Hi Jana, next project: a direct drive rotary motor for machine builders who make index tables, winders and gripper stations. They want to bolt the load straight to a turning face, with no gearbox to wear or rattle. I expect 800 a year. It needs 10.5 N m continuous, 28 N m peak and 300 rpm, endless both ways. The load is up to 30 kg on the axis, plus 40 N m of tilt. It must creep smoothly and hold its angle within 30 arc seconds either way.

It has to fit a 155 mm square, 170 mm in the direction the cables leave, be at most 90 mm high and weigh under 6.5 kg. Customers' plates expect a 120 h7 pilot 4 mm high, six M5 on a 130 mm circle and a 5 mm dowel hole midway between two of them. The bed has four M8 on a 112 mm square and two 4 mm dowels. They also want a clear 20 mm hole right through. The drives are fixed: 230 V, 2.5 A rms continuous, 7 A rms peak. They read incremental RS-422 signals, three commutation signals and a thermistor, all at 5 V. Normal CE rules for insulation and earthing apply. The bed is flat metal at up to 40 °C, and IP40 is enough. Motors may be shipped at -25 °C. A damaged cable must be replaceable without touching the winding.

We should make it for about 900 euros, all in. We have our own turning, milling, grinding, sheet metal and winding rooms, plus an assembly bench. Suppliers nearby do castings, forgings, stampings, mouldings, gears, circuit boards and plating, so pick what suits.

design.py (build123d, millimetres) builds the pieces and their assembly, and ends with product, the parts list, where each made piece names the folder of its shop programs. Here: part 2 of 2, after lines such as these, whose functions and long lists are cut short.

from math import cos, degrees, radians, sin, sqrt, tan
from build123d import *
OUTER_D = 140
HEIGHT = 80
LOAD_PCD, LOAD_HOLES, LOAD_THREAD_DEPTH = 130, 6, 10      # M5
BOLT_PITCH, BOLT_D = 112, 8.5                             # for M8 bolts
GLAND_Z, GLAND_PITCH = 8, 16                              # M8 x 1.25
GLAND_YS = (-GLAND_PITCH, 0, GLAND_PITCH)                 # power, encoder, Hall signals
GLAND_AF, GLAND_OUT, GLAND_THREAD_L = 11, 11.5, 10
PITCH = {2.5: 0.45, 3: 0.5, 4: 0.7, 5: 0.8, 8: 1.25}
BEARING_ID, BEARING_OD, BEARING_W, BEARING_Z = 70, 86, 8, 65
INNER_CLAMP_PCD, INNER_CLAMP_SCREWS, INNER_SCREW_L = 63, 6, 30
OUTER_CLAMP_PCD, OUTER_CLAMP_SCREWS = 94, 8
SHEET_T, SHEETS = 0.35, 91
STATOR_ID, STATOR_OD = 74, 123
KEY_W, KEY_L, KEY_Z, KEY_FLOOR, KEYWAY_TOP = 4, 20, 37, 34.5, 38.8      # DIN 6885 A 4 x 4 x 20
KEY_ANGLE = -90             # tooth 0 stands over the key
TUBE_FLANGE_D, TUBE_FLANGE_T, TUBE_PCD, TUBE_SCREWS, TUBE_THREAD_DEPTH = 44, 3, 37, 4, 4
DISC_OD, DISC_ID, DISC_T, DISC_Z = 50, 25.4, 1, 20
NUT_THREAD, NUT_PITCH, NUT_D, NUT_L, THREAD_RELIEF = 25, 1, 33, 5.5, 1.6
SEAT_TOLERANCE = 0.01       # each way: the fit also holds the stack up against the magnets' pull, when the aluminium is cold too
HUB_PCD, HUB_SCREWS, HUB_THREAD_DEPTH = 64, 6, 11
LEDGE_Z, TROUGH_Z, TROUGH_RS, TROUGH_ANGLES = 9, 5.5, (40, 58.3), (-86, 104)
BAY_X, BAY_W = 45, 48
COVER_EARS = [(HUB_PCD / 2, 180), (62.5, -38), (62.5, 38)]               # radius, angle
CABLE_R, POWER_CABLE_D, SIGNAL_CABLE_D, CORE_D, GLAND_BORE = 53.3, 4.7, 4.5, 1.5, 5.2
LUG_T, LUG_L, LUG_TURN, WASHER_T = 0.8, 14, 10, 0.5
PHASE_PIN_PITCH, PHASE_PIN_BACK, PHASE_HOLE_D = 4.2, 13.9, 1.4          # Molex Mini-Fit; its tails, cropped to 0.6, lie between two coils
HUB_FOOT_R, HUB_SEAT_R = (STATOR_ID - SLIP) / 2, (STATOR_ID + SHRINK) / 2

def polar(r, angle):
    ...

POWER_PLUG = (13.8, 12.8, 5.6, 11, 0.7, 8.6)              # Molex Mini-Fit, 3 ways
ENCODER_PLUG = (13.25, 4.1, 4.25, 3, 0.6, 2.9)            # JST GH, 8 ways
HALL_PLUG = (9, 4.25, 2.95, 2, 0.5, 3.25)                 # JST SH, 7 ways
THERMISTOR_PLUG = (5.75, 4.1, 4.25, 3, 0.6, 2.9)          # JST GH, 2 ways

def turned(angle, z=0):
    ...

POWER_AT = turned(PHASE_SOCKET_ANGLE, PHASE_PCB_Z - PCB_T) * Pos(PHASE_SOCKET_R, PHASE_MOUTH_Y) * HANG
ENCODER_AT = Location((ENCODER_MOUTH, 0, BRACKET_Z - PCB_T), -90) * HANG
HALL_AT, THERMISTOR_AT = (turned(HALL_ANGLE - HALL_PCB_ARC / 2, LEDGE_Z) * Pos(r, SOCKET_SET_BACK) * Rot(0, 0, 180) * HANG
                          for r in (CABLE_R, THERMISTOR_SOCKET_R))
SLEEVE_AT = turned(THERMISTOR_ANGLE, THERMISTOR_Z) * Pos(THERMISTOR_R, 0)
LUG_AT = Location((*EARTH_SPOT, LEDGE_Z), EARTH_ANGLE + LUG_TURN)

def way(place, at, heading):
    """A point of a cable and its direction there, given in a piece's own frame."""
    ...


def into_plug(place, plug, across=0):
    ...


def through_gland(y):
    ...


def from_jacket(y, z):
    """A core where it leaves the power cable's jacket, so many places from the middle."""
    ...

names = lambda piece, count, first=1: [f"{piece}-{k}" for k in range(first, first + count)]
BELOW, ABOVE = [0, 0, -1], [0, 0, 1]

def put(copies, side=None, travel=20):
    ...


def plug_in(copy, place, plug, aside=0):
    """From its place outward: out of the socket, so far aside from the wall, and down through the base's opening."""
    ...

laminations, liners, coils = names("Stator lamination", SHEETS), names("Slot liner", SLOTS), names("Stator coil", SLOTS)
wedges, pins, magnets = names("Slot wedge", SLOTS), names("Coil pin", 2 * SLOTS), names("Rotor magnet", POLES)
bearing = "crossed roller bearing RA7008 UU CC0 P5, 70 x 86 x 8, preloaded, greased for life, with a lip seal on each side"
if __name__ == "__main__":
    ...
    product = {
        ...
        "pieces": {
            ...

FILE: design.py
            "Centre tube": {"folder": "centre_tube", "material": "mild steel S235", "finish": "nickel", "threads": [
                {"male": True, "d": NUT_THREAD, "pitch": NUT_PITCH, "from": [0, 0, DISC_Z - NUT_L - 1], "to": [0, 0, DISC_Z - THREAD_RELIEF]}]},
            "Disc nut": {"folder": "disc_nut", "material": "aluminium 6061-T6", "finish": "black anodised", "threads": [
                {"male": False, "d": NUT_THREAD, "pitch": NUT_PITCH, "from": [0, 0, 0], "to": [0, 0, NUT_L]}]},
            "Encoder bracket": {"folder": "encoder_bracket", "material": "aluminium 6061-T6", "finish": "black anodised"},
            "Bottom cover": {"folder": "bottom_cover", "material": "aluminium 5052-H32", "finish": "black anodised"},
            # the strip comes annealed, with insulating bonding varnish on both faces
            "Stator lamination": {"folder": "lamination", "material": "electrical steel M270-35A", "finish": "steel"},
            "End insulator": {"folder": "end_insulator", "material": "PBT-GF30 V0", "finish": "white plastic"},
            "Slot liner": {"folder": "slot_liner", "material": "PET", "finish": "#e8dfc0 plastic"},
            "Slot wedge": {"folder": "slot_wedge", "material": "PET", "finish": "#e8dfc0 plastic"},
            "Magnet spacer": {"folder": "magnet_spacer", "material": "PBT-GF30 V0", "finish": "black plastic"},
            "Hall holder": {"folder": "hall_holder", "material": "PBT-GF30 V0", "finish": "black plastic"},
            "Phase board": {"folder": "phase_board", "material": "FR4", "finish": "green plastic"},
            "Hall board": {"folder": "hall_board", "material": "FR4", "finish": "green plastic"},
            "Encoder board": {"folder": "encoder_board", "material": "FR4", "finish": "green plastic"},
            "Bearing inner ring": {"bought": bearing, "material": "bearing steel 100Cr6", "finish": "steel", "grams": 40},
            "Bearing outer ring": {"bought": bearing, "material": "bearing steel 100Cr6", "finish": "steel", "grams": 60},
            "Rotor magnet": {"bought": "NdFeB arc magnet N45SH, R62 x R64.95 x 37, radially magnetised, nickel plated", "finish": "nickel", "grams": 11.3},
            "Stator coil": {"bought": "enamelled copper wire 0.56 mm, grade 2, class H, 5.7 m for 60 turns", "material": "copper", "finish": "copper", "grams": 12.8},
            "Coil pin": {"bought": "coil former terminal pin 1 x 7.5, knurled, tinned bronze", "material": "phosphor bronze", "finish": "tin", "grams": 0.05},
            "Thermistor": {"bought": "film NTC thermistor 10k, 25 long, with two PTFE leads", "finish": "orange plastic", "grams": 0.08},
            "Thermistor sleeve": {"bought": "polyester shrink cap, three layers, wall 0.45, reinforced insulation tested at 4 kV", "material": "PET",
                                  "finish": "white plastic", "grams": 0.15},
            "Hall sensor": {"bought": "Hall latch SS41F, TO-92S, 5 V 7 mA", "finish": "black plastic", "grams": 0.1},
            "Encoder disc": {"bought": "reflective encoder disc 50 x 25.4 x 1, 6912 lines and index", "material": "stainless steel 304", "finish": "chrome", "grams": 11},
            "Read head": {"bought": "reflective optical encoder read head, ABZ, x64, 5 V 40 mA", "finish": "black plastic", "grams": 0.6},
            "Power socket": {"bought": "Molex Mini-Fit Plus socket, single row, right angle, 3 ways, 600 V 13 A", "finish": "white plastic", "grams": 1.6},
            "Power plug": {"bought": "Molex Mini-Fit Plus plug, single row, 3 ways, 600 V 13 A", "finish": "white plastic", "grams": 1.8},
            "Encoder socket": {"bought": "JST GH socket SM08B-GHS-TB, 8 ways", "finish": "white plastic", "grams": 0.3},
            "Encoder plug": {"bought": "JST GH plug GHR-08V-S, 8 ways", "finish": "white plastic", "grams": 0.3},
            "Hall socket": {"bought": "JST SH socket SM07B-SRSS-TB, 7 ways", "finish": "white plastic", "grams": 0.2},
            "Hall plug": {"bought": "JST SH plug SHR-07V-S, 7 ways", "finish": "white plastic", "grams": 0.2},
            "Thermistor socket": {"bought": "JST GH socket SM02B-GHS-TB, 2 ways", "finish": "white plastic", "grams": 0.1},
            "Thermistor plug": {"bought": "JST GH plug GHR-02V-S, 2 ways", "finish": "white plastic", "grams": 0.1},
            "Cable gland": {"bought": "cable gland M8 x 1.25, nickel-plated brass, for cables of 3 to 5", "material": "brass C360", "finish": "chrome", "grams": 7,
                            "threads": [{"male": True, "d": 8, "pitch": PITCH[8], "from": [0, 0, 0], "to": [0, 0, -GLAND_THREAD_L]}]},
            "Earth lug": {"bought": "crimp ring terminal M4, 0.5 to 1 mm2, tinned copper", "material": "copper", "finish": "tin", "grams": 0.7},
            "Earth lock washer": {"bought": "toothed lock washer DIN 6797 A M4", "material": "spring steel", "finish": "zinc steel", "grams": 0.1},
            "Stator key": {"bought": "parallel key DIN 6885 A 4 x 4 x 20", "material": "steel C45", "finish": "steel", "grams": 2.4},
            "Hub dowel": {"bought": "ISO2338 5x8"},
            # The disc nut and every screw but the earth screw go in with threadlocker. Cap screws: M3 at 1.2 N m, but in the outer clamp ring 0.6; M5 at 3.5 N m.
            "Inner clamp screw": {"bought": f"ISO4762 M3x{INNER_SCREW_L}"},
            "Outer clamp screw": {"bought": "ISO4762 M3x8"},
            "Tube screw": {"bought": "ISO4762 M3x6"},
            "Bracket screw": {"bought": "ISO4762 M3x10"},
            "Hub screw": {"bought": "ISO4762 M5x12"},
            "Encoder board screw": {"bought": "ISO7380 M2.5x5"},
            "Hall board screw": {"bought": "ISO7380 M3x8"},
            "Earth screw": {"bought": "ISO7380 M4x6"},
            "Cover screw": {"bought": "ISO10642 M3x8"},
        },
        "bodies": {
            "stator": ["Base-1", "Hub-1", "Bearing inner ring-1"],
            "rotor": ["Rotor cup-1", "Bearing outer ring-1", "Outer clamp ring-1", "Magnet spacer-1", "Centre tube-1", "Encoder disc-1",
                      "Disc nut-1", *magnets, *names("Outer clamp screw", OUTER_CLAMP_SCREWS), *names("Tube screw", TUBE_SCREWS)],
        },
        "joins": [
            ["Hub dowel-1", "Base-1", "press"],
            ["Stator key-1", "Hub-1", "glue"],
            ["Centre tube-1", "Rotor cup-1", "press"],
            ["Encoder disc-1", "Centre tube-1", "glue"],
            ["Magnet spacer-1", "Rotor cup-1", "glue"],
            *[[copy, "Rotor cup-1", "glue"] for copy in magnets],
            *[[lower, upper, "glue"] for lower, upper in zip(laminations, laminations[1:])],
            # a shrink fit on bare metal; the two top sheets lie over the relief, and the last bears on the hub's collar
            *[[copy, "Hub-1", "press"] for copy in laminations[:-2]],
            ["End insulator-1", laminations[0], "glue"],
            ["End insulator-2", laminations[-1], "glue"],
            # the impregnating varnish holds coils, liners, wedges, insulators and thermistor together as one; named pair by pair
            *[[lining, winding, "glue"] for lining, winding in zip(liners, coils)],
            *[[copy, "End insulator-2", "glue"] for copy in coils],
            *[[closure, lining, "glue"] for closure, lining in zip(wedges, liners)],
            *[[copy, "End insulator-1", "press"] for copy in pins],
            *[[copy, coils[k // 2], "solder"] for k, copy in enumerate(pins)],
            *[[copy, "Phase board-1", "solder"] for copy in pins],
            ["Thermistor-1", "Thermistor sleeve-1", "glue"],
            ["Thermistor sleeve-1", "Stator coil-8", "glue"],
            ["Phase board-1", "End insulator-1", "glue"],
            ["Power socket-1", "Phase board-1", "solder"],
            ["Read head-1", "Encoder board-1", "solder"],
            ["Encoder socket-1", "Encoder board-1", "solder"],
            *[[copy, "Hall board-1", "solder"] for copy in ["Hall socket-1", "Thermistor socket-1", *names("Hall sensor", 3)]],
            *[[f"{kind} plug-1", f"{kind} socket-1", "press"] for kind in ("Power", "Encoder", "Hall", "Thermistor")],
        ],
        "joints": [{"name": "table", "type": "hinge", "on": "stator", "moves": "rotor", "at": [0, 0, BEARING_Z + BEARING_W / 2], "axis": [0, 0, 1]}],
        # 540 turns a phase give 10.9 N m at 2.5 A rms and, with the teeth at 1.8 T, 29 N m at 7 A rms; the magnets are then at 70 C
        "drives": [{"joint": "table", "by": ["Stator coil-1", "Rotor magnet-1"], "rated": 10.5, "peak": 28, "speed": 1800, "brake": False}],
        "tools": [{"on": "Rotor cup-1", "at": [0, 0, HEIGHT], "payload_kg": 30}],
        # Rails, both from the servo drive in its own cabinet, which has the mains fuse, and whose stop input and trips cut the torque:
        #   U, V, W: 230 V three-phase from a 325 V bus, 2.5 A rms, at peak torque 7 A rms with a crest of 9.9 A. Front gland, screened
        #     thin-wall ETFE cable 4 x AWG 20, 600 V (M27500-20TE4T14), power plug, phase board, 54 pins, 27 coils in star.
        #     The earth core, the longest, goes to the lug on bare metal of the base. The hub is screwed to the base's bare seat,
        #     the stack is shrunk on the hub, and the cover's screws bear in bare countersinks.
        #     The turning cup is earthed through the preloaded bearing.
        #   5 V, 0.2 A. Middle gland, four pairs, encoder plug: read head and line driver; A, B and Z go to the drive's RS-422 input.
        #   5 V, 30 mA. Rear gland, seven cores, Hall plug: three latches to the drive's commutation inputs, and the
        #     thermistor, by its own plug on the Hall board, to the drive's temperature input. The thermistor's sleeve and the
        #     Hall holder are the reinforced insulation between this rail and the winding.
        "cables": [
            {"d": POWER_CABLE_D, "finish": "orange rubber", "through": [through_gland(GLAND_YS[0])[0], from_jacket(0, 0)]},
            *[{"d": CORE_D, "finish": colour, "through": [from_jacket(k, abs(k) - 1), into_plug(POWER_AT, POWER_PLUG, k * PHASE_PIN_PITCH)]}
              for k, colour in ((1, "brown rubber"), (0, "black rubber"), (-1, "grey rubber"))],
            {"d": CORE_D, "finish": "green rubber", "through": [
                from_jacket(0, 1), way(turned(-30, LEDGE_Z + 2.3), (CABLE_R + 2, 0, 0), (0.3, -0.95, 0)), way(LUG_AT, (0, LUG_L, 1.7), (0, -1, 0))]},
            # the encoder cable dips under the coil pins
            {"d": SIGNAL_CABLE_D, "finish": "black rubber", "through": [
                *through_gland(GLAND_YS[1]), way(Location(), (BAY_X + 1, 0, GLAND_Z - 1.3), (-1, 0, 0)), into_plug(ENCODER_AT, ENCODER_PLUG)]},
            {"d": SIGNAL_CABLE_D, "finish": "black rubber", "through": [
                *through_gland(GLAND_YS[2]), way(turned(24, GLAND_Z), (CABLE_R - 0.8, 0, 0), (-0.3, 0.95, 0)), into_plug(HALL_AT, HALL_PLUG)]},
            *[{"d": 0.8, "finish": "white rubber", "through": [
                way(SLEEVE_AT, (x, 0, 0), (0, 0, -1)), way(SLEEVE_AT, (-4.5, x, -4.5), (-1, 0, 0)), into_plug(THERMISTOR_AT, THERMISTOR_PLUG, x)]} for x in (-0.6, 0.6)],
        ],
        "order": [
            {"group": "stack", "steps": [put(laminations[0]), *[put(copy, ABOVE, 5) for copy in laminations[1:]]]},
            {"group": "pinned insulator", "steps": [put("End insulator-1"), put(pins, BELOW, 10)]},
            {"group": "phase unit", "steps": [put("Phase board-1"), put("Power socket-1", BELOW, 10)]},
            {"group": "sleeved thermistor", "steps": [put("Thermistor-1"), put("Thermistor sleeve-1", ABOVE, 30)]},
            {"group": "encoder", "steps": [put("Encoder board-1"), put("Read head-1", ABOVE, 10), put("Encoder socket-1", BELOW, 10)]},
            {"group": "Hall unit", "steps": [
                put("Hall board-1"), put(["Hall socket-1", "Thermistor socket-1"], BELOW, 10), put(names("Hall sensor", 3), ABOVE, 15),
                put("Hall holder-1", ABOVE, 10)]},
            {"group": "earth screw", "steps": [put("Earth screw-1"), put("Earth lock washer-1", BELOW, 10)]},
            # The three cables, with their plugs on, are fed out through their glands from inside. The cap nuts are tightened last of all.
            {"group": "wired base", "steps": [
                put("Base-1"), put("Hub dowel-1", ABOVE), put(names("Cable gland", 3), [1, 0, 0], 10),
                put("@Hall unit", ABOVE), put(names("Hall board screw", 2), ABOVE), put("Earth lug-1", ABOVE), put("@earth screw", ABOVE)]},
            # The disc is centred in the open: the inner clamp ring is held, the cup turns on its own bearing, and the disc is pushed until a
            # camera sees its track within 0.002 of the axis (19 arc seconds) and its index toward the dowel hole. It is bonded, then locked.
            {"group": "rotor", "steps": [
                put("Rotor cup-1"), put("Centre tube-1", BELOW, 60), put(names("Tube screw", TUBE_SCREWS), BELOW, 80),
                put("Magnet spacer-1", BELOW, 45), put(magnets, BELOW, 45),
                put("Inner clamp ring-1", BELOW, 80), put(["Bearing inner ring-1", "Bearing outer ring-1"], BELOW, 80),
                put("Outer clamp ring-1", BELOW, 70), put(names("Outer clamp screw", OUTER_CLAMP_SCREWS), BELOW, 75),
                put("Encoder disc-1", BELOW, 25), put("Disc nut-1", BELOW, 25)]},
            # The bonded stack's bore is ground, and it goes on at 140 C, with the hub chilled to -20 C.
            # The hub is then the arbor for winding, and the stator is varnished and flash tested on it.
            put("Hub-1"), put("Stator key-1", [*polar(1, KEY_ANGLE), 0], 15), put("@stack", BELOW, 50),
            put("@pinned insulator", BELOW, 20), put("End insulator-2", ABOVE, 20), put(liners, ABOVE, 45),
            *[{"put": [copy], "in_place": "wound"} for copy in coils],
            put(wedges, BELOW, 45), put("@phase unit", BELOW, 12), put("@sleeved thermistor", BELOW, 30),
            # The hub is bolted to a jig by its six M5 holes, and the cup to the jig's jack by its own six, against the magnets' pull of 350 N.
            # A mandrel in the 20 bore keeps the air gap, and two guide studs through the hub clock the inner clamp ring.
            put("@rotor", ABOVE, 70), put(names("Inner clamp screw", INNER_CLAMP_SCREWS), BELOW, 70),
            put("Encoder bracket-1", BELOW), put(names("Bracket screw", 3), BELOW, 25),
            put("@encoder", BELOW), put(names("Encoder board screw", 2), BELOW),
            # No lead joins base and stator until the base is screwed on; all four plugs then go in by sight, through the open terminal room.
            put("@wired base", BELOW, 25), put(names("Hub screw", HUB_SCREWS), BELOW, 25),
            plug_in("Power plug-1", POWER_AT, POWER_PLUG, 1), plug_in("Encoder plug-1", ENCODER_AT, ENCODER_PLUG),
            plug_in("Thermistor plug-1", THERMISTOR_AT, THERMISTOR_PLUG), plug_in("Hall plug-1", HALL_AT, HALL_PLUG, -1),
            put("Bottom cover-1", BELOW, 10), put(names("Cover screw", len(COVER_EARS)), BELOW, 12),
        ],
        "show": [*[step for k in (1, 2, 3, 4) for step in ({"move": {"table": 90 * k}, "seconds": 0.6}, {"move": {"table": 90 * k}, "seconds": 0.3})],
                 {"move": {"table": 0}, "seconds": 2.4}],
        "carries": [{"on": ["Rotor cup-1"], "newtons": 300}],
        "stands": False,
        "mounted": ["Base-1"],
        "tolerances": {
            "Hub": {"features": [{"at": [0, HUB_SEAT_R, KEY_Z], "size": [-SEAT_TOLERANCE, SEAT_TOLERANCE]}]},
            "Stator lamination": {"features": [{"at": [0, STATOR_ID / 2, SHEET_T / 2], "size": "H6"}]},
        },
        "spec": {
            "size": [OUTER_D + GLAND_OUT, OUTER_D, HEIGHT],
            "grams": 5600,
            "volts": 230, "watts": 400, "ip": 40,
            "mates": [["Rotor cup-1", f"PCD {LOAD_PCD}"], ["Base-1", f"holes {BOLT_PITCH}"]],
            "loads": [{"joint": "table", "newton_metres": 28}],
        },
    }
